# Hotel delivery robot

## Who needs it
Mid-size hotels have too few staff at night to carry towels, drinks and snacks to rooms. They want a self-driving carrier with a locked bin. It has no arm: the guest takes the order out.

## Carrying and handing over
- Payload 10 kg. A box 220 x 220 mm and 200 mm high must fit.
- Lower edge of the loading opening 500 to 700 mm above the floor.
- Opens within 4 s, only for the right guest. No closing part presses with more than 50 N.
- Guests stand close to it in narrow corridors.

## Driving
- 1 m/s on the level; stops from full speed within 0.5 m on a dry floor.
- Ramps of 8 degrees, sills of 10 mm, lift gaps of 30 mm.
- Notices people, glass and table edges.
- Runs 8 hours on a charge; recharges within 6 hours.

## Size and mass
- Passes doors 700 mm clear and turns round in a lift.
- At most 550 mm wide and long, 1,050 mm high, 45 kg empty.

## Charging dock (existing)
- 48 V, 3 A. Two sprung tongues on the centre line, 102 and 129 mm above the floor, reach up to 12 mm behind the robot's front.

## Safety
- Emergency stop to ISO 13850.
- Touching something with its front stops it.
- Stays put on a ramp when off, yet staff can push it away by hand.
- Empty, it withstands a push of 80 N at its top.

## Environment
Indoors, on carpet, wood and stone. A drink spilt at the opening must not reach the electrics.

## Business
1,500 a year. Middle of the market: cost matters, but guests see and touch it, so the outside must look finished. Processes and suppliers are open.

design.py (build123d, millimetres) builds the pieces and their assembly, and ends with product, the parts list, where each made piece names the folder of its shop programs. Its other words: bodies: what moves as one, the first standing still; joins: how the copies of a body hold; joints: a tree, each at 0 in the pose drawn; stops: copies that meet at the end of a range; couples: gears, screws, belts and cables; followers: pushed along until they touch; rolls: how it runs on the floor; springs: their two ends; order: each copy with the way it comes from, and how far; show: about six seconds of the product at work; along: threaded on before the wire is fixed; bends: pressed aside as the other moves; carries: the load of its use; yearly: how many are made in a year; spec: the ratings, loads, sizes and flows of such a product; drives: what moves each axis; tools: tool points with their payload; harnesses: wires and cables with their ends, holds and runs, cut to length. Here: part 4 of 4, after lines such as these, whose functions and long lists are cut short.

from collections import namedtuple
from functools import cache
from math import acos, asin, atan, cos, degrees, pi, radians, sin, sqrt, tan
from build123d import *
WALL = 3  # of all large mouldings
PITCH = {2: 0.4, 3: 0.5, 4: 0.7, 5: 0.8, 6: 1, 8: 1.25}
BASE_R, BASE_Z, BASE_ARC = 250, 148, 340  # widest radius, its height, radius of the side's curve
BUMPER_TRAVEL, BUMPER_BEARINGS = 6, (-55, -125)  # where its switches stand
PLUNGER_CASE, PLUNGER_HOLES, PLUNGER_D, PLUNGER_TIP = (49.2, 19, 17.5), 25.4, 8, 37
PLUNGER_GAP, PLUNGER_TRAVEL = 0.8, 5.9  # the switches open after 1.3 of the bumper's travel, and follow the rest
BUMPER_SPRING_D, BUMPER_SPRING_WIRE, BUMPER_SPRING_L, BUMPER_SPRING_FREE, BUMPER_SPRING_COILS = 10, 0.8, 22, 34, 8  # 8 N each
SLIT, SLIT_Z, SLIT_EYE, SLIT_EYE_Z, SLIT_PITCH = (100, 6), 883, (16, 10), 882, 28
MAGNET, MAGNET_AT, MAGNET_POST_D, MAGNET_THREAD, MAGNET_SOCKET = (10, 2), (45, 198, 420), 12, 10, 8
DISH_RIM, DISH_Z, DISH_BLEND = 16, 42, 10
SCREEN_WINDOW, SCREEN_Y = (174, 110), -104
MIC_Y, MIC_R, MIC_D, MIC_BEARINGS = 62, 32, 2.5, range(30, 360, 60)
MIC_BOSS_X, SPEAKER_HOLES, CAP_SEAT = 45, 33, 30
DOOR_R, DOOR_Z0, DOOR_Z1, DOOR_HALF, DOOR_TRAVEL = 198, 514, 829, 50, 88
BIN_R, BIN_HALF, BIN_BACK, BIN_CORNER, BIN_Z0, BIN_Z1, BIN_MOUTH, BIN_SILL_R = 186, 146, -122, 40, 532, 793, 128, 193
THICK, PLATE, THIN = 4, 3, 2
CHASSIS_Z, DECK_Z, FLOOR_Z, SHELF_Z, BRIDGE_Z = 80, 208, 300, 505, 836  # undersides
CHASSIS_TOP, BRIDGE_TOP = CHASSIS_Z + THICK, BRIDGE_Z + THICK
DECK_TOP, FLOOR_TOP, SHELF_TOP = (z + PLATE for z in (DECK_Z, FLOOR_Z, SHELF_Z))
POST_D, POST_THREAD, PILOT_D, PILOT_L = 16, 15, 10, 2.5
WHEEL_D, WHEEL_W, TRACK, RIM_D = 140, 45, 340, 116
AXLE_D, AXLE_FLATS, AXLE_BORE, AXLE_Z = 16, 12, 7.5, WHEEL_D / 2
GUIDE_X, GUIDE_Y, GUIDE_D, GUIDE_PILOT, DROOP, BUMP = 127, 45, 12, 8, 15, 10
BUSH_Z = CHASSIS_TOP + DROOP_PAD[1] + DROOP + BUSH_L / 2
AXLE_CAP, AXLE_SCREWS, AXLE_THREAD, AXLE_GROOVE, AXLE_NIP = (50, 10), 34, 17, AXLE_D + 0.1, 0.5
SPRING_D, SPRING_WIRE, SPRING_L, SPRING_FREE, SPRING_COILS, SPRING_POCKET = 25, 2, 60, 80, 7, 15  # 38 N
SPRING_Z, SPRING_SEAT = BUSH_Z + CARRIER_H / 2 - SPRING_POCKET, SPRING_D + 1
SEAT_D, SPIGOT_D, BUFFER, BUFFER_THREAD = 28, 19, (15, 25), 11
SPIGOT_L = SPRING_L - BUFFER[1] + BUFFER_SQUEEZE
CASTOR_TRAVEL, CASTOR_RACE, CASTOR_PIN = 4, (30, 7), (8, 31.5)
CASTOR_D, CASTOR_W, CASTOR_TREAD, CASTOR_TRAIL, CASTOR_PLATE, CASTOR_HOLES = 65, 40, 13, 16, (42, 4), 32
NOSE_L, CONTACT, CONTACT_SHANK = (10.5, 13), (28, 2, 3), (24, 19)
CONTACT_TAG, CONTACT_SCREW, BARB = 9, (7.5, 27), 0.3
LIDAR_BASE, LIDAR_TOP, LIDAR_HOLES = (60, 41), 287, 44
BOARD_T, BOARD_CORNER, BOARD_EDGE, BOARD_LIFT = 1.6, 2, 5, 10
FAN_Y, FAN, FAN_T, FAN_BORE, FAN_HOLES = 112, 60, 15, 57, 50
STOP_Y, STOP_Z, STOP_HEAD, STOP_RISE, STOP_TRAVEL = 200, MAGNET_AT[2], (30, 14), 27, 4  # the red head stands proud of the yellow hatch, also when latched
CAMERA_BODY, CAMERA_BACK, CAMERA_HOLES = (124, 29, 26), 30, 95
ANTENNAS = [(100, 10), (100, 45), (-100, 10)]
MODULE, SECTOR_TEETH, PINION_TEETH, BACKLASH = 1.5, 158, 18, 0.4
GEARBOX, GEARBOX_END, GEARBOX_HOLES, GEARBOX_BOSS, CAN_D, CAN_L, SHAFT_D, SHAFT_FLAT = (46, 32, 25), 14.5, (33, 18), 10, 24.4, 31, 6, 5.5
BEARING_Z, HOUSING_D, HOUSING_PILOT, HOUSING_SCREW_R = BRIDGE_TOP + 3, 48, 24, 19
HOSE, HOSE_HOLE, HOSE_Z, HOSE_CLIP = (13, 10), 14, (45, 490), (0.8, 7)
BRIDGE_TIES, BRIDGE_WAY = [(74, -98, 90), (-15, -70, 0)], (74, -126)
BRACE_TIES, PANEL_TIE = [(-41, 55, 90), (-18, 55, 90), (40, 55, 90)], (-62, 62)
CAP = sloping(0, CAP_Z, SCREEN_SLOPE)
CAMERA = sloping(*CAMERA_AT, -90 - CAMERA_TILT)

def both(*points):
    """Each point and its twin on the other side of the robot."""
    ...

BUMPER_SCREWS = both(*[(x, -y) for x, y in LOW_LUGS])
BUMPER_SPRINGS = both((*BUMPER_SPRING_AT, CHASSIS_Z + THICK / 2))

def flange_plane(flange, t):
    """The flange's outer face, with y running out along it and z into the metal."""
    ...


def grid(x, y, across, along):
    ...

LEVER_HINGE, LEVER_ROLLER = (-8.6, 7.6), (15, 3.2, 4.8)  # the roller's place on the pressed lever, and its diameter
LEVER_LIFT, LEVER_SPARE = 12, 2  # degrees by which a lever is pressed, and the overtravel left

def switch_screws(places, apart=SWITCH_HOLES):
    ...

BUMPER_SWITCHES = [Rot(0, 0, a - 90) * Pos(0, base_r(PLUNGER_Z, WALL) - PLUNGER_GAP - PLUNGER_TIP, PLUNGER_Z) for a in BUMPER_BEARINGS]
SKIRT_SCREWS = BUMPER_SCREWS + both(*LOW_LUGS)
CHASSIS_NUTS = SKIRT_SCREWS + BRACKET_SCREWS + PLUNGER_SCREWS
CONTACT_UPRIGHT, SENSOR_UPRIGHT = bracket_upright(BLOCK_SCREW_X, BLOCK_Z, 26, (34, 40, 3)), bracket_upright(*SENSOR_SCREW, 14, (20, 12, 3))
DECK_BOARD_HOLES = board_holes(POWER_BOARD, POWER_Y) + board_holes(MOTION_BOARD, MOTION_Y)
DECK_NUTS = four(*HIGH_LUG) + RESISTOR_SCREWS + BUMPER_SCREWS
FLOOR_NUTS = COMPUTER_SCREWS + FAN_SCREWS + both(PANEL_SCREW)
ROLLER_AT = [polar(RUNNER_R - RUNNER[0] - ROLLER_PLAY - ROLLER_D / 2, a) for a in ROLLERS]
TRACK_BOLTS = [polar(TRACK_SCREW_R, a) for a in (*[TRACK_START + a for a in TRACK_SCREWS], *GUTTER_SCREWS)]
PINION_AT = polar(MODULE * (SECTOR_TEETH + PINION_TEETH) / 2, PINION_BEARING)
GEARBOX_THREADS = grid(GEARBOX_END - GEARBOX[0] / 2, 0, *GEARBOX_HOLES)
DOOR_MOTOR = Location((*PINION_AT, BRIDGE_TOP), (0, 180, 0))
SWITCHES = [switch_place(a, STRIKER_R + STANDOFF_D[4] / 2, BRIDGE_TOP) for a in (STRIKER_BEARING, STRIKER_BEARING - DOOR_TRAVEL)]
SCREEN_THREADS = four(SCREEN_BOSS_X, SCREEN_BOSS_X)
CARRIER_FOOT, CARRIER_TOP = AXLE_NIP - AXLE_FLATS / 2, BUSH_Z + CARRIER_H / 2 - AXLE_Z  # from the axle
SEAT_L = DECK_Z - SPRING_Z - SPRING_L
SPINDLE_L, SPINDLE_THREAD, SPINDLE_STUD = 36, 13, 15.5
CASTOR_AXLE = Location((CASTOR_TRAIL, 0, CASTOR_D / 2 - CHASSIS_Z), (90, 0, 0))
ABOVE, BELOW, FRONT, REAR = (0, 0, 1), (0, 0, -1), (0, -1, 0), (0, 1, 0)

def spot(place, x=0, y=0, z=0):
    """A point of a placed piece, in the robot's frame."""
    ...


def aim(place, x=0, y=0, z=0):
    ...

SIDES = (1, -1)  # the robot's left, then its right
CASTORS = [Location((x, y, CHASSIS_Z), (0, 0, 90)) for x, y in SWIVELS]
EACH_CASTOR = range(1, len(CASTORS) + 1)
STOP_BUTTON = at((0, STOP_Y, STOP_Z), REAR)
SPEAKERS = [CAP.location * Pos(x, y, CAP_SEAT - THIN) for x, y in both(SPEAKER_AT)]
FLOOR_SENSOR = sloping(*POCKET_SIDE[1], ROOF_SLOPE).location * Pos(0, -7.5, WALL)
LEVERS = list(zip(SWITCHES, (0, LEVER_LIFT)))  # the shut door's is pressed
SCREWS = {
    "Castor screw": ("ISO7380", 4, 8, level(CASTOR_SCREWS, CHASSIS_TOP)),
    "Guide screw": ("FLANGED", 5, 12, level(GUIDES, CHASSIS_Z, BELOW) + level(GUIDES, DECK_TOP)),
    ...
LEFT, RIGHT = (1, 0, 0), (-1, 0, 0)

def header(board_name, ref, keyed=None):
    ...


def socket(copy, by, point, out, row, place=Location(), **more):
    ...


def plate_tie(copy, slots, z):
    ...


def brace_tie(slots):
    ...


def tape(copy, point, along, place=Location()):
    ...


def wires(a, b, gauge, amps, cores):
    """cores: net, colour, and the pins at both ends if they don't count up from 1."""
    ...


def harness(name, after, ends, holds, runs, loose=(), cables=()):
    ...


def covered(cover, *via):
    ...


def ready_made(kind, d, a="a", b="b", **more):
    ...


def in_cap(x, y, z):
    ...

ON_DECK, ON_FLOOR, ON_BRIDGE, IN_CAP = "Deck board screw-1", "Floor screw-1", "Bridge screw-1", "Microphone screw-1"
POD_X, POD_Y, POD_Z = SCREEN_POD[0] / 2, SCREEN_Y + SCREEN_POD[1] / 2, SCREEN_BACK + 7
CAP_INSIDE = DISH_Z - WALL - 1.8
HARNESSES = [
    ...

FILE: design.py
    harness("Bridge", ON_BRIDGE,
            {"motor": socket("Door motor-1", "solder", (GEARBOX_END - GEARBOX[0] - CAN_L - 8, 0, -GEARBOX[2] / 2), RIGHT, REAR, DOOR_MOTOR, pitch=16),
             "shut": socket("Limit switch-1", "solder", (-4, -9.3, 3.2), FRONT, LEFT, SWITCHES[0], pitch=8), "open": socket("Limit switch-2", "solder", (-4, -9.3, 3.2), FRONT, LEFT, SWITCHES[1], pitch=8),
             "floor": socket("Floor sensor-1", "JST GH 4", (SLIT_PITCH + 6, 0, 2.7), LEFT, REAR, FLOOR_SENSOR), "screen": socket("Screen computer-1", "JST XH 3", (POD_X, SCREEN_Y - 25, POD_Z), LEFT, REAR, CAP.location),
             "drive": header("Door", "J2"), "limits": header("Door", "J3"), "floor in": header("Door", "J5"), "supply": header("Door", "J7")},
            {"bridge": plate_tie("Bridge-1", BRIDGE_TIES[0], BRIDGE_TOP + 3.5), "switch": plate_tie("Bridge-1", BRIDGE_TIES[1], BRIDGE_TOP + 1.5), "brace": brace_tie(BRACE_TIES[2])},
            [["motor", 110, [40, -86, 850], "bridge"], ["shut", 55, "bridge"], ["open", 65, [-52, -66, 843], "switch", 105, [45, -76, 843], "bridge"],
             ["floor", 185, [62, -160, 892], [92, -78, 868], "bridge"], ["screen", 150, [92, -100, 895], [100, -62, 860], "bridge"],
             covered("tape", "bridge", 190, [*BRIDGE_WAY, BRIDGE_Z], "brace"),
             ["brace", 80, [44, -192, 664], "drive"], ["brace", 80, [32, -192, 664], "limits"], ["brace", 90, [18, -192, 664], "floor in"], ["brace", 100, [56, -184, 660], [50, -194, 644], "supply"]],
            wires("motor", "drive", "AWG24", 0.4, "MOTOR_A red, MOTOR_B blue") + wires("shut", "limits", "AWG26", 0.01, "IS_SHUT white, GND black")
            + wires("open", "limits", "AWG26", 0.01, "IS_OPEN grey 1 3, GND black 2 4") + wires("floor", "floor in", "AWG28", 0.03, "+5V red, GND black, SDA blue, SCL yellow")
            + wires("screen", "supply", "AWG24", 0.85, "+12V red, GND black 3 3")),
    *[harness(f"Speaker {k}", IN_CAP, {"a": socket("Screen computer-1", "JST PH 2", (s * POD_X, POD_Y - 14, POD_Z), (s, 0, 0), REAR, CAP.location, keyed="reach"),
                                       "b": socket(f"Speaker-{k}", "solder", (0, 20, -5), REAR, LEFT, speaker, pitch=6)}, {},
              [["a", 95, in_cap(s * 110, -42, 26), "b"]], wires("a", "b", "AWG26", 0.8, f"SPEAKER_{k}+ red, SPEAKER_{k}- black")) for k, s, speaker in zip((1, 2), SIDES, SPEAKERS)],
    harness("Microphones", IN_CAP, {"a": socket("Screen computer-1", "JST GH 4", (0, POD_Y, POD_Z), REAR, LEFT, CAP.location),
                                    "b": socket("Microphone array-1", "JST GH 4", (0, MIC_Y - MIC_R - 5.5, CAP_SEAT + 2.3), FRONT, LEFT, CAP.location)}, {},
            [covered("twisted", "a", 85, in_cap(14, -15, 34), "b")], wires("a", "b", "AWG28", 0.2, "+5V red, D- white, D+ green, GND black")),
    *[harness(f"Antenna {k}", IN_CAP, {"a": socket(f"Antenna-{k}", "lead", (x - s * 22, y, DISH_Z - WALL - 0.8), (-s, 0, 0), REAR, CAP.location),
                                       "b": socket("Screen computer-1", "U.FL", (port, POD_Y, POD_Z), REAR, ABOVE, CAP.location, exit=aim(CAP.location, s), keyed="label")},
              {"cap": tape("Cap-1", (lane, -8, CAP_INSIDE), FRONT, CAP.location)}, [["a", lead, "cap", tail, "b"]], cables=[ready_made("coax", 1.13)])
      for k, (x, y), s, lane, port, lead, tail in zip((1, 2, 3), ANTENNAS, (1, 1, -1), (64, 52, -64), (52, 24, -52), (26, 70, 26), (60, 65, 60))],
]


# ---------------------------------------------------------------- product

def made(material, finish, *names):
    return {name: {"folder": name.lower().replace(" ", "_"), "material": material, "finish": finish} for name in names}


def unit(bought, material, finish, grams, *threads):
    return {"bought": bought, "material": material, "finish": finish, "grams": grams, **({"threads": list(threads)} if threads else {})}


def thread(d, start, way, length, male=False):
    return {"male": male, "d": d, "pitch": PITCH.get(d, 1), "from": list(Vector(start)), "to": list(Vector(start) + Vector(way) * length)}


def tapped(d, points, length, way=ABOVE):
    return [thread(d, p, way, length) for p in points]


def flange_threads(listed, t, d):
    return [thread(d, plane.from_local_coords((u, v, 0)), plane.z_dir, t) for f in listed for plane in [flange_plane(f, t)] for u, v, size in f.holes if size == d]


def end_threads(d, length, spigot=0):
    return [thread(d, (0, 0, -spigot), ABOVE, POST_THREAD), thread(d, (0, 0, length + spigot), BELOW, POST_THREAD)]


def copies(name, last=None, first=1):
    return [f"{name}-{k}" for k in range(first, (last or len(SCREWS[name][3])) + 1)]


def put(what, way=None, travel=30):
    return {"put": [what] if isinstance(what, str) else what, **({"from": list(way), "travel": travel} if way else {})}


def drive(name, last=None, first=1):
    """Screws go in along their own axis."""
    return put(copies(name, last, first), aim(SCREWS[name][3][first - 1], z=1), SCREWS[name][2] + 2)


def group(name, way, travel, *steps):
    return [{"group": name, "steps": list(steps)}, put("@" + name, way, travel)]


HUB_MOTOR = "hub servo motor 140, 48 V 5.5 A, 8.5 N m, with drive, encoder and spring-applied brake of 4 N m with a 48 V release input"
CASTOR = "sprung swivel castor for robots, two 65 mm wheels, 80 high, 4 mm travel at 15 N/mm from 25 N, tapped plate, 40 kg"
WORM_MOTOR = "self-locking worm gear motor, 12 V 0.3 A, 60 rpm, 0.28 N m, 6 mm D-shaft"
LIDAR = "laser scanner 270 degrees, 12 V 4 W"
SCREEN = "8 inch touch panel computer with 4G, Wi-Fi and lift radio, 12 V 10 W"
STOP = "latching emergency stop button, twist to release, two NC contacts 3 A, for a 16 mm hole"
AXIAL_FAN = "axial fan 60 x 60 x 15, 12 V, 28 m3/h"
MICROSWITCH = "roller lever microswitch, 5 A, solder tags"
PLUNGER_SWITCH = "snap-action switch with overtravel plunger, 3 N, 0.4 mm pretravel, 5.5 mm overtravel, gold contacts, solder tags"
SONAR = "ultrasonic sensor module, two pairs, 5 V"
CAP_UP, CAP_DOWN = aim(CAP.location, z=1), aim(CAP.location, z=-1)

PIECES = {
    **made("ABS", "white plastic", "Lower skirt", "Upper skirt", "Rear skirt", "Collar", "Bin", "Bin roof"),
    **made("ABS", "#3f4146 plastic", "Front shell", "Rear shell"),
    **made("ABS", "yellow plastic", "Hatch"),  # the ground of an emergency stop to ISO 13850
    **made("PC-ABS", "black plastic", "Cap", "Bib", "Jamb trim"),
    **made("PC-ABS V0", "black plastic", "Contact block"),
    **made("PC", "#9cc2ff plastic", "Light ring"),
    **made("PC", "#0d0f14 plastic", "Door leaf"),
    **made("acetal (POM)", "white plastic", "Door sector", "Door track", "Sill gutter"),
    **made("brass C360", "brass", "Door pinion", "Bumper bush"),
    **made("acrylic", "white plastic", "Lamp lens"),
    **made("rubber EPDM", "black rubber", "Bin mat", "Tray pad", "Strap pad", "Droop pad"),
    **made("foam", "black foam", "Screen gasket"),
    **made("felt", "black felt", "Jamb felt"),
    **made("mild steel S235", "black paint", "Chassis"),
    **made("mild steel S235", "yellow paint", "Switch panel"),
    **made("mild steel S235", "zinc steel", "Battery tray", "Battery strap", "Contact bracket", "Sensor bracket", "Screen strap"),
    **made("aluminium 5052-H32", "aluminium", "Deck", "Body floor", "Shelf", "Brace", "Bridge", "Door carrier", "Door runner"),
    **made("aluminium 6061-T6", "aluminium", "Wheel carrier", "Axle cap", "Deck post", "Spring seat", "Bearing housing"),
    **made("aluminium 6063-T6", "aluminium", "Low upright", "High upright"),
    **made("free-cutting steel 11SMnPb30", "zinc steel", "Slot post", "Magnet post", "Door spindle"),
    **made("hardened shaft steel", "ground steel", "Guide shaft"),
    **made("spring steel", "blackened steel", "Wheel spring", "Bumper spring"),
    **made("brass C260", "nickel", "Charging contact"),
    **made("FR4", "green plastic", "Power board", "Motion board", "Door board", "Lamp board"),
    **{name: {"bought": f"{kind} {'' if kind == 'TAPPING' else 'M'}{d}x{length}"} for name, (kind, d, length, _) in SCREWS.items() if kind != "FLANGED"},
    **{name: unit(f"flanged button head screw M{d} x {length}, class 10.9", "steel", "zinc steel", {5: 3, 6: 4.6}[d], thread(d, (0, 0, 0), BELOW, length, True))
       for name, (kind, d, length, _) in SCREWS.items() if kind == "FLANGED"},
    **{name: {"bought": "CLINCH M4"} for name in ("Chassis nut", "Deck nut", "Floor nut", "Tab nut", "Track nut", "Bridge nut", "Carrier nut")},
    **{name: {"bought": f"STANDOFF M3x{BOARD_LIFT}"} for name in ("Deck standoff", "Brace standoff")},
    **{name: {"bought": "BEARING 608"} for name in ("Bearing outer ring", "Bearing inner ring")},
    "Roller nut": {"bought": "CLINCH M5"},
    "Striker": {"bought": "STANDOFF M4x22"},
    "Tray stud": {"bought": "STUD M4x12"},
    "Roller washer": {"bought": "ISO7089 M5"},
    "Spindle nut": {"bought": "ISO7040 M8"},
    "Hatch magnet": {"bought": "MAGNET 10x2"},
    "Power switch": unit("rocker switch 21 x 15, changeover with centre off, 3 A at 60 V DC, 4.8 tabs", "pa6", "black plastic", 5),
    "Hub stator": unit(HUB_MOTOR, "steel", "steel", 1850),
    "Hub rotor": unit(HUB_MOTOR, "aluminium", "aluminium", 1200),
    "Tyre": unit(HUB_MOTOR, "rubber", "black rubber", 250),
    "Castor plate": unit(CASTOR, "zinc steel", "zinc steel", 85, *tapped(4, grid(0, 0, CASTOR_HOLES, CASTOR_HOLES), CASTOR_PLATE[1], BELOW)),
    "Castor hood": unit(CASTOR, "pa6", "black plastic", 34),
    "Castor wheels": unit(CASTOR, "pa6", "grey plastic", 68),
    "Ball bush": unit("long ball bush with two circlip grooves, 12 mm shaft, 21 x 57, 657 N", "bearing steel", "ground steel", 80),
    "Bush clip": {**unit("shaft circlip DIN 471 21 x 1.2, groove 20 x 1.3", "spring steel", "blackened steel", 1.5), "flexible": True},
    "Brake resistor": unit("braking resistor 22 ohm 60 W, aluminium case, with leads", "aluminium", "aluminium", 75),
    "Bump stop": unit("rubber buffer 15 x 25, 55 Shore A, 24 N/mm, stud M4 x 10", "rubber", "black rubber", 8, thread(4, (0, 0, 0), ABOVE, 10, True)),
    "Battery": unit("lithium battery pack 48 V 15 Ah with protection board (BMS) and thermistor", "aluminium", "blue paint", 5500),
    "Lidar base": unit(LIDAR, "aluminium", "dark grey paint", 180, *tapped(3, grid(0, 0, LIDAR_HOLES, LIDAR_HOLES), 6)),
    "Lidar hood": unit(LIDAR, "PC", "#141c78 plastic", 70),
    "Dock sensor": unit("infrared docking sensor, 5 V", "PC", "#8792a8 plastic", 16),
    "Rear sensor": unit("infrared range sensor, 5 V", "PC", "black plastic", 8),
    "Light strip": {**unit("self-adhesive LED strip, blue, 12 V 7 W, 1.43 m", "polyimide", "#3c78ff plastic", 35), "flexible": True},
    "Computer": unit("fanless navigation computer, 12 V 25 W", "aluminium", "dark grey paint", 900),
    "Fan frame": unit(AXIAL_FAN, "pbt, glass-filled", "black plastic", 24.4),
    "Fan rotor": unit(AXIAL_FAN, "pbt, glass-filled", "dark grey plastic", 16.8),
    "Stop button body": unit(STOP, "pa6", "black plastic", 10, thread(16, (0, 0, -0.5), BELOW, 11.5, True)),
    "Stop button head": unit(STOP, "pa6", "red plastic", 6),
    "Stop button nut": unit("fixing ring M16 x 1", "pa6", "grey plastic", 1.5, thread(16, (0, 0, -PLATE), BELOW, 4)),
    "Door motor": unit(WORM_MOTOR, "zinc alloy", "zinc alloy", 147, *tapped(3, GEARBOX_THREADS, 5, BELOW)),
    "Door motor shaft": unit(WORM_MOTOR, "steel", "steel", 8.6),
    "Limit switch": unit(MICROSWITCH, "pbt", "black plastic", 1.6),
    "Switch lever": unit(MICROSWITCH, "stainless steel 301", "stainless steel", 0.25),
    "Bumper switch": unit(PLUNGER_SWITCH, "pbt", "black plastic", 38),
    "Switch plunger": unit(PLUNGER_SWITCH, "stainless steel 303", "stainless steel", 6),
    "Drain hose": {**unit(f"silicone hose 10 x 13, {HOSE_Z[1] - HOSE_Z[0]} long", "silicone", "white plastic", 28), "tube": HOSE[0]},
    "Hose clip": {**unit("spring band hose clip 13", "spring steel", "zinc steel", 2.3), "flexible": True},
    "Door roller": unit("guide roller 20 x 10, bore 6, acetal", "acetal", "white plastic", 4.5),
    "Roller screw": unit("shoulder screw 6 x 16, M5, ISO 7379, 12.9", "steel", "blackened steel", 7, thread(5, (0, 0, 0), BELOW, 9.5, True)),
    "Tray nut": unit("serrated flange nut M4, class 8, zinc plated", "steel", "zinc steel", 1.5, thread(4, (0, 0, 0), ABOVE, 4.6)),
    "Slot nut": unit("T-slot nut with spring ball for 20 profile, slot 6, M5, steel", "steel", "zinc steel", 3, thread(5, (0, 0, 1), BELOW, 4.7)),
    "Depth camera": unit("depth camera, USB, 5 V 2.5 W", "aluminium", "dark grey paint", 115, *tapped(4, both((CAMERA_HOLES / 2, 0)), 6)),
    "Sonar board": unit(SONAR, "FR4", "black plastic", 12),
    "Sonar transducer": unit(SONAR, "aluminium", "dark grey paint", 2),
    "Floor sensor": unit("time-of-flight floor sensor, 5 V", "PC", "#141c48 plastic", 5),
    "Screen computer": unit(SCREEN, "aluminium", "dark grey paint", 380, *tapped(4, SCREEN_THREADS, 8)),
    "Screen glass": unit(SCREEN, "glass", "#4f9fd0 plastic", 110),
    "Speaker": unit("loudspeaker 40 mm, 4 ohm 3 W", "zinc steel", "black paint", 44),
    "Microphone array": unit("seven-microphone array, USB, 5 V", "FR4", "black plastic", 20),
    "Antenna": unit("adhesive antenna with coaxial lead", "FR4", "black plastic", 1.5),
    "Ball stud": unit("ball stud 6, self-tapping 3.5 x 10", "steel", "zinc steel", 3.5, {**thread(3.5, (0, 0, 0), BELOW, 10, True), "pitch": -1.5}),
    "Cable grommet": unit("rubber grommet 15 x 20, for 4 mm panel", "rubber", "black rubber", 1.5),
    "Short edging": unit("rubber grommet strip for 3 mm panel, 167 long", "rubber", "black rubber", 3),
    "Long edging": unit("rubber grommet strip for 3 mm panel, 291 long", "rubber", "black rubber", 5.5),
    "Stud grommet": unit("rubber grommet 5.4 x 10, for 3 mm panel, 50 Shore A", "rubber", "black rubber", 0.7),
}
PIECES["Slot screw"]["finish"] = "blackened steel"
for piece_name, planned in {
    "Charging contact": tapped(3, [CONTACT_SCREW], CONTACT[2]),
    "Contact bracket": flange_threads(CONTACT_UPRIGHT, PLATE, 3),
    "Sensor bracket": flange_threads(SENSOR_UPRIGHT, PLATE, 3),
    "Bridge": tapped(2, switch_screws(SWITCHES), THICK),
    "Wheel carrier": tapped(6, [(0, s * AXLE_SCREWS / 2, CARRIER_FOOT) for s in SIDES], AXLE_THREAD),
    "Guide shaft": end_threads(5, DECK_Z - CHASSIS_TOP, PILOT_L),
    "Deck post": end_threads(6, DECK_Z - CHASSIS_TOP, PILOT_L),
    "Slot post": end_threads(6, FLOOR_Z - DECK_TOP, PILOT_L),
    "Magnet post": [thread(4, (0, 0, 0), BELOW, MAGNET_THREAD)],
    "Low upright": end_threads(5, SHELF_Z - FLOOR_TOP),
    "High upright": end_threads(5, BRIDGE_Z - FLOOR_TOP),
    "Spring seat": [thread(6, (0, 0, SEAT_L), BELOW, POST_THREAD), thread(4, (0, 0, -SPIGOT_L), ABOVE, BUFFER_THREAD)],
    "Door spindle": [thread(6, (0, 0, -PILOT_L), ABOVE, SPINDLE_THREAD), thread(8, (0, 0, SPINDLE_L), BELOW, SPINDLE_STUD, True)],
}.items():
    PIECES[piece_name]["threads"] = planned

BODIES = {
    "frame": ["Chassis-1"],
    "door": ["Door leaf-1", "Door runner-1", "Door carrier-1", "Door sector-1", "Door spindle-1", "Spindle screw-1", "Spindle nut-1", "Bearing inner ring-1", "Striker-1",
             *copies("Carrier nut", 6), *copies("Leaf screw"), *copies("Sector screw")],
    "door pinion": ["Door pinion-1", "Door motor shaft-1"],
    "fan": ["Fan rotor-1"],
    "stop button": ["Stop button head-1"],
    "hatch": ["Hatch-1", *copies("Hatch magnet", 2)],
    "bumper": ["Lower skirt-1", "Upper skirt-1", "Dock sensor-1", *copies("Seam screw"), *copies("Dock sensor screw")],
}
JOINTS = [
    {"name": "door", "type": "hinge", "on": "frame", "moves": "door", "at": [0, 0, BEARING_Z], "axis": BELOW, "range": [0, DOOR_TRAVEL], "holds_by": ["Door motor-1", "Door motor shaft-1"]},  # the worm locks it
    {"name": "door pinion", "type": "hinge", "on": "frame", "moves": "door pinion", "at": [*PINION_AT, BRIDGE_TOP], "axis": BELOW},
    {"name": "fan", "type": "hinge", "on": "frame", "moves": "fan", "at": [0, FAN_Y, FLOOR_TOP + 8], "axis": ABOVE},
    {"name": "stop button", "type": "slide", "on": "frame", "moves": "stop button", "at": spot(STOP_BUTTON, z=5), "axis": FRONT, "range": [0, STOP_TRAVEL]},
    {"name": "hatch", "type": "slide", "on": "frame", "moves": "hatch", "at": MAGNET_AT, "axis": REAR, "range": [0, 60], "comes_out": True, "holds_by": ["Hatch magnet-1", "Magnet post-1"]},
    {"name": "bumper", "type": "slide", "on": "frame", "moves": "bumper", "at": [*BUMPER_SCREWS[0], CHASSIS_Z - THIN], "axis": REAR, "range": [0, BUMPER_TRAVEL]},
]
SPRINGS = [{"copy": f"Bumper spring-{k}", "from": ["frame", [x, y, z]], "to": ["bumper", [x, y - BUMPER_SPRING_L, z]]} for k, (x, y, z) in enumerate(BUMPER_SPRINGS, 1)]
STOPS = [{"joint": "bumper", "at": end, "between": ["Lower skirt-1", "Bumper bush-1"]} for end in (0, BUMPER_TRAVEL)]
for k, (s, side) in enumerate(zip(SIDES, ("left", "right")), 1):
    BODIES[f"{side} carrier"] = [f"Wheel carrier-{k}", f"Axle cap-{k}", f"Hub stator-{k}", *[c for name, n in (("Ball bush", 4), ("Bush clip", 8), ("Axle screw", 4)) for c in copies(name, n, k)[::2]]]
    BODIES[f"{side} wheel"] = [f"Hub rotor-{k}", f"Tyre-{k}"]
    JOINTS += [{"name": f"{side} carrier", "type": "slide", "on": "frame", "moves": f"{side} carrier", "at": [s * GUIDE_X, GUIDE_Y, BUSH_Z], "axis": ABOVE, "range": [-DROOP, BUMP]},  # below 0 only over a dip
               {"name": f"{side} wheel", "type": "hinge", "on": f"{side} carrier", "moves": f"{side} wheel", "at": [s * TRACK / 2, 0, AXLE_Z], "axis": [1, 0, 0]}]
    SPRINGS.append({"copy": f"Wheel spring-{k}", "from": [f"{side} carrier", [s * GUIDE_X, 0, SPRING_Z]], "to": ["frame", [s * GUIDE_X, 0, SPRING_Z + SPRING_L]]})
    STOPS.append({"joint": f"{side} carrier", "at": -DROOP, "between": [f"Ball bush-{k}", f"Droop pad-{k}"]})  # upward, the rubber spring stiffens until it ends the travel
for k, castor in enumerate(CASTORS, 1):
    BODIES[f"castor {k}"] = [f"Castor hood-{k}"]
    BODIES[f"castor wheel {k}"] = [f"Castor wheels-{k}"]
    JOINTS += [{"name": f"castor {k}", "type": "turn-slide", "on": "frame", "moves": f"castor {k}", "at": spot(castor, z=-20), "axis": ABOVE, "range": {"slide": [0, CASTOR_TRAVEL]}},
               {"name": f"castor wheel {k}", "type": "hinge", "on": f"castor {k}", "moves": f"castor wheel {k}", "at": spot(castor * CASTOR_AXLE), "axis": [1, 0, 0]}]
for k, roller in enumerate(ROLLER_AT, 1):
    BODIES[f"roller {k}"] = [f"Door roller-{k}"]
    JOINTS.append({"name": f"roller {k}", "type": "hinge", "on": "frame", "moves": f"roller {k}", "at": [*roller, SHELF_TOP + 10], "axis": ABOVE})
for k, switch in enumerate(BUMPER_SWITCHES, 1):
    BODIES[f"plunger {k}"] = [f"Switch plunger-{k}"]
    JOINTS.append({"name": f"plunger {k}", "type": "slide", "on": "frame", "moves": f"plunger {k}", "at": spot(switch, y=PLUNGER_TIP - 12), "axis": aim(switch, y=-1), "range": [0, PLUNGER_TRAVEL]})
for k, (switch, lift) in enumerate(LEVERS, 1):
    BODIES[f"lever {k}"] = [f"Switch lever-{k}"]
    JOINTS.append({"name": f"lever {k}", "type": "hinge", "on": "frame", "moves": f"lever {k}", "at": spot(switch, *LEVER_HINGE, 3.2), "axis": ABOVE, "range": [-LEVER_SPARE - lift, LEVER_LIFT - lift]})


def joined(how, *listed):
    return [[copy, host, how] for name, count, host in listed for copy in copies(name, count)]


JOINS = [
    # Self-clinching parts: pressed into holes of their own size until the sheet flows into an undercut, which isn't drawn
    *joined("press", ("Chassis nut", len(CHASSIS_NUTS), "Chassis-1"), ("Tray stud", 8, "Battery tray-1"), ("Deck nut", len(DECK_NUTS), "Deck-1"), ("Deck standoff", len(DECK_BOARD_HOLES), "Deck-1"),
            ("Floor nut", len(FLOOR_NUTS), "Body floor-1"), ("Tab nut", 2, "Body floor-1"), ("Track nut", len(TRACK_BOLTS), "Shelf-1"), ("Roller nut", 4, "Shelf-1"),
            ("Brace standoff", 4, "Brace-1"), ("Bridge nut", 3, "Bridge-1"), ("Carrier nut", 6, "Door carrier-1"), ("Striker", 1, "Door carrier-1")),
    ["Bearing outer ring-1", "Bearing housing-1", "press"],
    *[[clip, bush, "snap"] for clip, bush in zip(copies("Bush clip", 8), 2 * copies("Ball bush", 4))],
    ["Door pinion-1", "Door motor shaft-1", "glue"],  # retaining compound keeps it on; the flat carries the torque
    *joined("glue", ("Bin roof", 1, "Bin-1"), ("Lamp lens", 1, "Bin roof-1"), ("Door runner", 1, "Door leaf-1"), ("Jamb trim", 1, "Rear shell-1"), ("Hatch magnet", 2, "Hatch-1"),
            ("Floor sensor", 1, "Bib-1"), ("Screen glass", 1, "Screen computer-1")),
    # These stick by their own adhesive backing
    *joined("glue", ("Droop pad", 4, "Chassis-1"), ("Tray pad", 1, "Battery tray-1"), ("Strap pad", 1, "Battery strap-1"), ("Light strip", 1, "Light ring-1"),
            ("Jamb felt", 2, "Rear shell-1"), ("Screen gasket", 1, "Cap-1"), ("Antenna", 3, "Cap-1")),
    *joined("snap", ("Charging contact", 2, "Contact block-1"), ("Power switch", 1, "Switch panel-1")),
    *[[f"Ball stud-{k}", f"Stud grommet-{k}", "snap"] for k in range(1, 5)],
    ["Bin mat-1", "Bin-1", "rests"],
    *joined("clamp", ("Drain hose", 1, "Sill gutter-1"), ("Hose clip", 1, "Drain hose-1")),
]

# Screws in suspension, castors and door go in with a locking patch.
# Service: the rear skirt slides off its four loosened screws; with the rear sensor's bracket and four nuts off, tray and pack lift 8 mm and come out backward.
# A wheel drops out under its axle cap. Two screws in the scanner slot free the front shell, behind which lie boards, computer and the screws of the other covers; the fuses lie behind the rear shell.
# The guide shafts' screws are tightened last, with the carriers run up and down, so that the bushes set the shafts parallel.
ORDER = [
    put("Chassis-1"), put(copies("Chassis nut", len(SKIRT_SCREWS)), ABOVE), put(copies("Chassis nut", len(CHASSIS_NUTS), len(SKIRT_SCREWS) + 1), BELOW),
    *[put([f"Castor plate-{k}", f"Castor hood-{k}", f"Castor wheels-{k}"], BELOW) for k in EACH_CASTOR], drive("Castor screw"),
    put(copies("Guide shaft", 4), ABOVE), drive("Guide screw", 4), put(copies("Droop pad", 4), ABOVE, 130),

    *[step for k in (1, 2) for step in group(
        f"wheel set {k}", ABOVE, 170, put(f"Wheel carrier-{k}"), put(copies("Ball bush", 4, k)[::2], ABOVE, 60), put(copies("Bush clip", 4, k)[::2], ABOVE), put(copies("Bush clip", 8, k + 4)[::2], BELOW, 60),
        put([f"Hub stator-{k}", f"Hub rotor-{k}", f"Tyre-{k}"], BELOW, 120), put(f"Axle cap-{k}", BELOW), put(copies("Axle screw", 4, k)[::2], BELOW))],
    *[put([f"Bumper switch-{k}", f"Switch plunger-{k}"], ABOVE) for k in (1, 2)], drive("Bumper switch screw"),
    *group("tray", ABOVE, 80, put("Battery tray-1"), put(copies("Tray stud", 2), REAR), put(copies("Tray stud", 4, 3), FRONT), put(copies("Tray stud", 8, 5), ABOVE)),
    put(copies("Tray nut", 8, 5), BELOW, 12), put("Tray pad-1", ABOVE, 80), put("Battery-1", ABOVE, 80),
    *group("strap", ABOVE, 120, put("Battery strap-1"), put("Strap pad-1", BELOW, 120)), put(copies("Tray nut", 2), FRONT, 12), put(copies("Tray nut", 4, 3), REAR, 12),
    put(["Contact bracket-1", "Sensor bracket-1"], ABOVE), drive("Bracket screw"),
    put("Rear sensor-1", REAR), drive("Sensor screw", 4, 3),
    put(copies("Deck post", 4), ABOVE), drive("Chassis screw"), put(copies("Wheel spring", 2), ABOVE),
    *group("deck", ABOVE, 90, put("Deck-1"), put(copies("Deck nut", len(DECK_NUTS)) + copies("Deck standoff", len(DECK_BOARD_HOLES)), BELOW), put(copies("Short edging", 2) + copies("Long edging", 2), ABOVE),
           put(copies("Spring seat", 2), BELOW), drive("Seat screw"), put(copies("Bump stop", 2), BELOW),
           put(["Lidar base-1", "Lidar hood-1"], ABOVE), drive("Lidar screw"), put("Brake resistor-1", ABOVE), drive("Resistor screw"), put(copies("Slot post", 4), ABOVE), drive("Post screw")),
    drive("Deck screw"), drive("Guide screw", 8, 5),
    *group("contacts", FRONT, 40, put("Contact block-1"), put(copies("Charging contact", 2), FRONT), drive("Contact screw")), drive("Sensor screw", 2),  # the leads are screwed on in front of the bracket
    put(["Power board-1", "Motion board-1"], ABOVE, 90), drive("Deck board screw"),
    put("Rear skirt-1", REAR, 260), drive("Skirt screw"), put(copies("Bumper spring", 2), FRONT),
    *group("bumper", FRONT, 260, put("Lower skirt-1"), put("Upper skirt-1", ABOVE), drive("Seam screw"), put("Dock sensor-1", REAR), drive("Dock sensor screw")),
    put(copies("Bumper bush", 4), BELOW), drive("Bumper screw", 4), put(copies("Bumper bush", 8, 5), ABOVE), drive("Bumper screw", 8, 5),
    *group("light ring", ABOVE, 100, put("Light ring-1"), put("Light strip-1", BELOW)), drive("Ring screw"),
    *group("body floor", ABOVE, 60, put("Body floor-1"), put(copies("Floor nut", len(FLOOR_NUTS)), BELOW), put(copies("Tab nut", 2), REAR), put(copies("Short edging", 4, 3) + ["Long edging-3"], ABOVE),
           put(copies("Low upright", 4), ABOVE), drive("Low upright screw"), put(copies("High upright", 2), ABOVE), drive("High upright screw"),
           put("Computer-1", ABOVE), drive("Computer screw"), put(["Fan frame-1", "Fan rotor-1"], ABOVE), drive("Fan screw"),
           *group("panel", ABOVE, 60, put("Switch panel-1"), put(copies("Magnet post", 2), REAR), drive("Magnet post screw"),
                  put(["Stop button body-1", "Stop button head-1"], REAR, 40), put("Stop button nut-1", FRONT, 40), put("Power switch-1", REAR)), drive("Panel screw")),
    drive("Floor screw"),
    {"group": "bin", "steps": [put("Bin-1"), put("Bin mat-1", ABOVE, 280),
                               *group("roof", ABOVE, 30, put("Bin roof-1"), put("Lamp lens-1", BELOW), put("Lamp board-1", ABOVE), drive("Lamp screw"))]},
    *group("shelf", ABOVE, 470, put("Shelf-1"), put(copies("Track nut", len(TRACK_BOLTS)) + copies("Roller nut", 4), BELOW), put(copies("Stud grommet", 2), FRONT),
           put(["Door track-1", "Sill gutter-1"], ABOVE, 50), drive("Track screw"), put("Drain hose-1", BELOW), put("Hose clip-1", BELOW, 460),
           *[put(copies(name, 4), ABOVE) for name in ("Roller washer", "Door roller", "Roller screw")]),
    drive("Shelf screw"), put(copies("Slot nut", 6, 5), ABOVE, 360), drive("Shelf tab screw"),
    put("@bin", ABOVE, 340), *[{"put": copies("Bin screw", 5, k)[::2], "path": [[0, 0, -40], [s * 250, 25, 0]]} for k, s in enumerate(SIDES, 1)],
    put(copies("Slot nut", 2), ABOVE, 250), put(copies("Slot nut", 4, 3), ABOVE, 250),
    *group("brace", FRONT, 60, put("Brace-1"), put(copies("Brace standoff", 4), REAR), put(copies("Stud grommet", 4, 3), FRONT), put("Door board-1", FRONT), drive("Door board screw")),
    drive("Brace screw"),
    {"group": "door", "steps": [put("Door carrier-1"), put(copies("Carrier nut", 6) + ["Striker-1"], BELOW), put("Door sector-1", ABOVE), drive("Sector screw"),
                                put("Door spindle-1", ABOVE), drive("Spindle screw"), *group("leaf", ABOVE, 340, put("Door leaf-1"), put("Door runner-1", FRONT, 90)), drive("Leaf screw")]},
    {"group": "bridge", "steps": [put("Bridge-1"), put(copies("Bridge nut", 3) + ["Cable grommet-1"], BELOW), put("Bearing housing-1", ABOVE), drive("Housing screw"),
                                  put(["Bearing outer ring-1", "Bearing inner ring-1"], ABOVE), put(["Door motor-1", "Door motor shaft-1"], ABOVE), drive("Motor screw"), put("Door pinion-1", BELOW),
                                  put("@door", BELOW, 60), put("Spindle nut-1", ABOVE), *[put([f"Limit switch-{k}", f"Switch lever-{k}"], ABOVE) for k in (1, 2)], drive("Switch screw"),
                                  put("Depth camera-1", tuple(CAMERA.z_dir)), drive("Camera screw")]},
    {"put": ["@bridge"], "path": [[0, 0, 15], [0, 4, 0], [0, 0, 325]]}, drive("Bridge screw"),  # the runner passes behind the bin's sill
    *group("rear shell", REAR, 260, put("Rear shell-1"), put("Jamb trim-1", REAR, 100), put(copies("Jamb felt", 2), FRONT, 160)), drive("Rear shell screw"), drive("Bridge tab screw"),
    *group("bib", FRONT, 130, put("Bib-1"), put(["Sonar board-1", *copies("Sonar transducer", 4)], REAR, 110), drive("Sonar screw"), put("Floor sensor-1", aim(FLOOR_SENSOR, z=1), 40)),
    drive("Bib screw"),
    *group("cap", CAP_UP, 80, put("Cap-1"), put(["Screen gasket-1", *copies("Antenna", 3)], CAP_DOWN, 70), put(["Screen computer-1", "Screen glass-1"], CAP_DOWN, 70),
           put(copies("Screen strap", 2), CAP_DOWN, 50), drive("VESA screw"), drive("Screen screw"), put(copies("Speaker", 2), CAP_DOWN, 50), drive("Speaker screw"),
           put("Microphone array-1", CAP_DOWN, 50), drive("Microphone screw")),
    {"put": copies("Cap screw"), "path": [[70 * v for v in CAP_DOWN], [0, -280, 0]]},
    *group("front shell", FRONT, 260, put("Front shell-1"), put(copies("Ball stud", 4), REAR), put("Collar-1", REAR, 260), drive("Collar screw")), drive("Slot screw"),
    *group("hatch", REAR, 50, put("Hatch-1"), put(copies("Hatch magnet", 2), FRONT)),
]

product = {
    "name": "Hotel delivery robot",
    "yearly": 1500,
    "pieces": PIECES,
    "bodies": BODIES,
    "joins": JOINS,
    "joints": JOINTS,
    "stops": STOPS,
    "springs": SPRINGS,
    "couples": [{"follows": "door pinion", "drive": "door", "ratio": -SECTOR_TEETH / PINION_TEETH, "between": ["Door pinion-1", "Door sector-1"]}],
    "bends": [[f"Bump stop-{k}", f"Wheel carrier-{k}"] for k in (1, 2)],
    "followers": [*[{"joint": f"lever {k}", "between": [f"Switch lever-{k}", "Striker-1"], "toward": 1} for k in (1, 2)],
                  *[{"joint": f"plunger {k}", "between": [f"Switch plunger-{k}", "Lower skirt-1"], "toward": -1} for k in (1, 2)]],
    "rolls": {"along": FRONT, "wheels": [["left wheel", "Tyre-1"], ["right wheel", "Tyre-2"], *[[f"castor wheel {k}", f"Castor wheels-{k}"] for k in EACH_CASTOR]]},
    "drives": [*[{"joint": f"{side} wheel", "by": [f"Hub stator-{k}", f"Hub rotor-{k}"], "rated": 8.5, "peak": 25.5, "speed": 984, "brake": True} for k, side in ((1, "left"), (2, "right"))],
               {"joint": "door", "by": ["Door motor-1", "Door motor shaft-1"], "rated": 2, "peak": 2.4, "speed": 32}],
    "tools": [{"on": "Bin mat-1", "at": [0, 25, BIN_Z0 + WALL + THIN], "payload_kg": 10}],
    "carries": [{"on": ["Bin mat-1"], "newtons": 100}],
    "harnesses": HARNESSES,
    "order": ORDER,
    "show": [{"move": {"roll": 600}, "seconds": 1.2}, {"light": True, "seconds": 0.3}, {"move": {"door": DOOR_TRAVEL}, "seconds": 3}, {"move": {"door": 0}, "seconds": 3},
             {"move": {"roll": 500, **{f"castor {k}.turn": 180 for k in EACH_CASTOR}}, "seconds": 0.6}, {"move": {"roll": 0}, "seconds": 1}],
    "spec": {"size": [2 * BASE_R, 2 * BASE_R, 950], "grams": 36000, "volts": 48, "run_hours": 8},
}
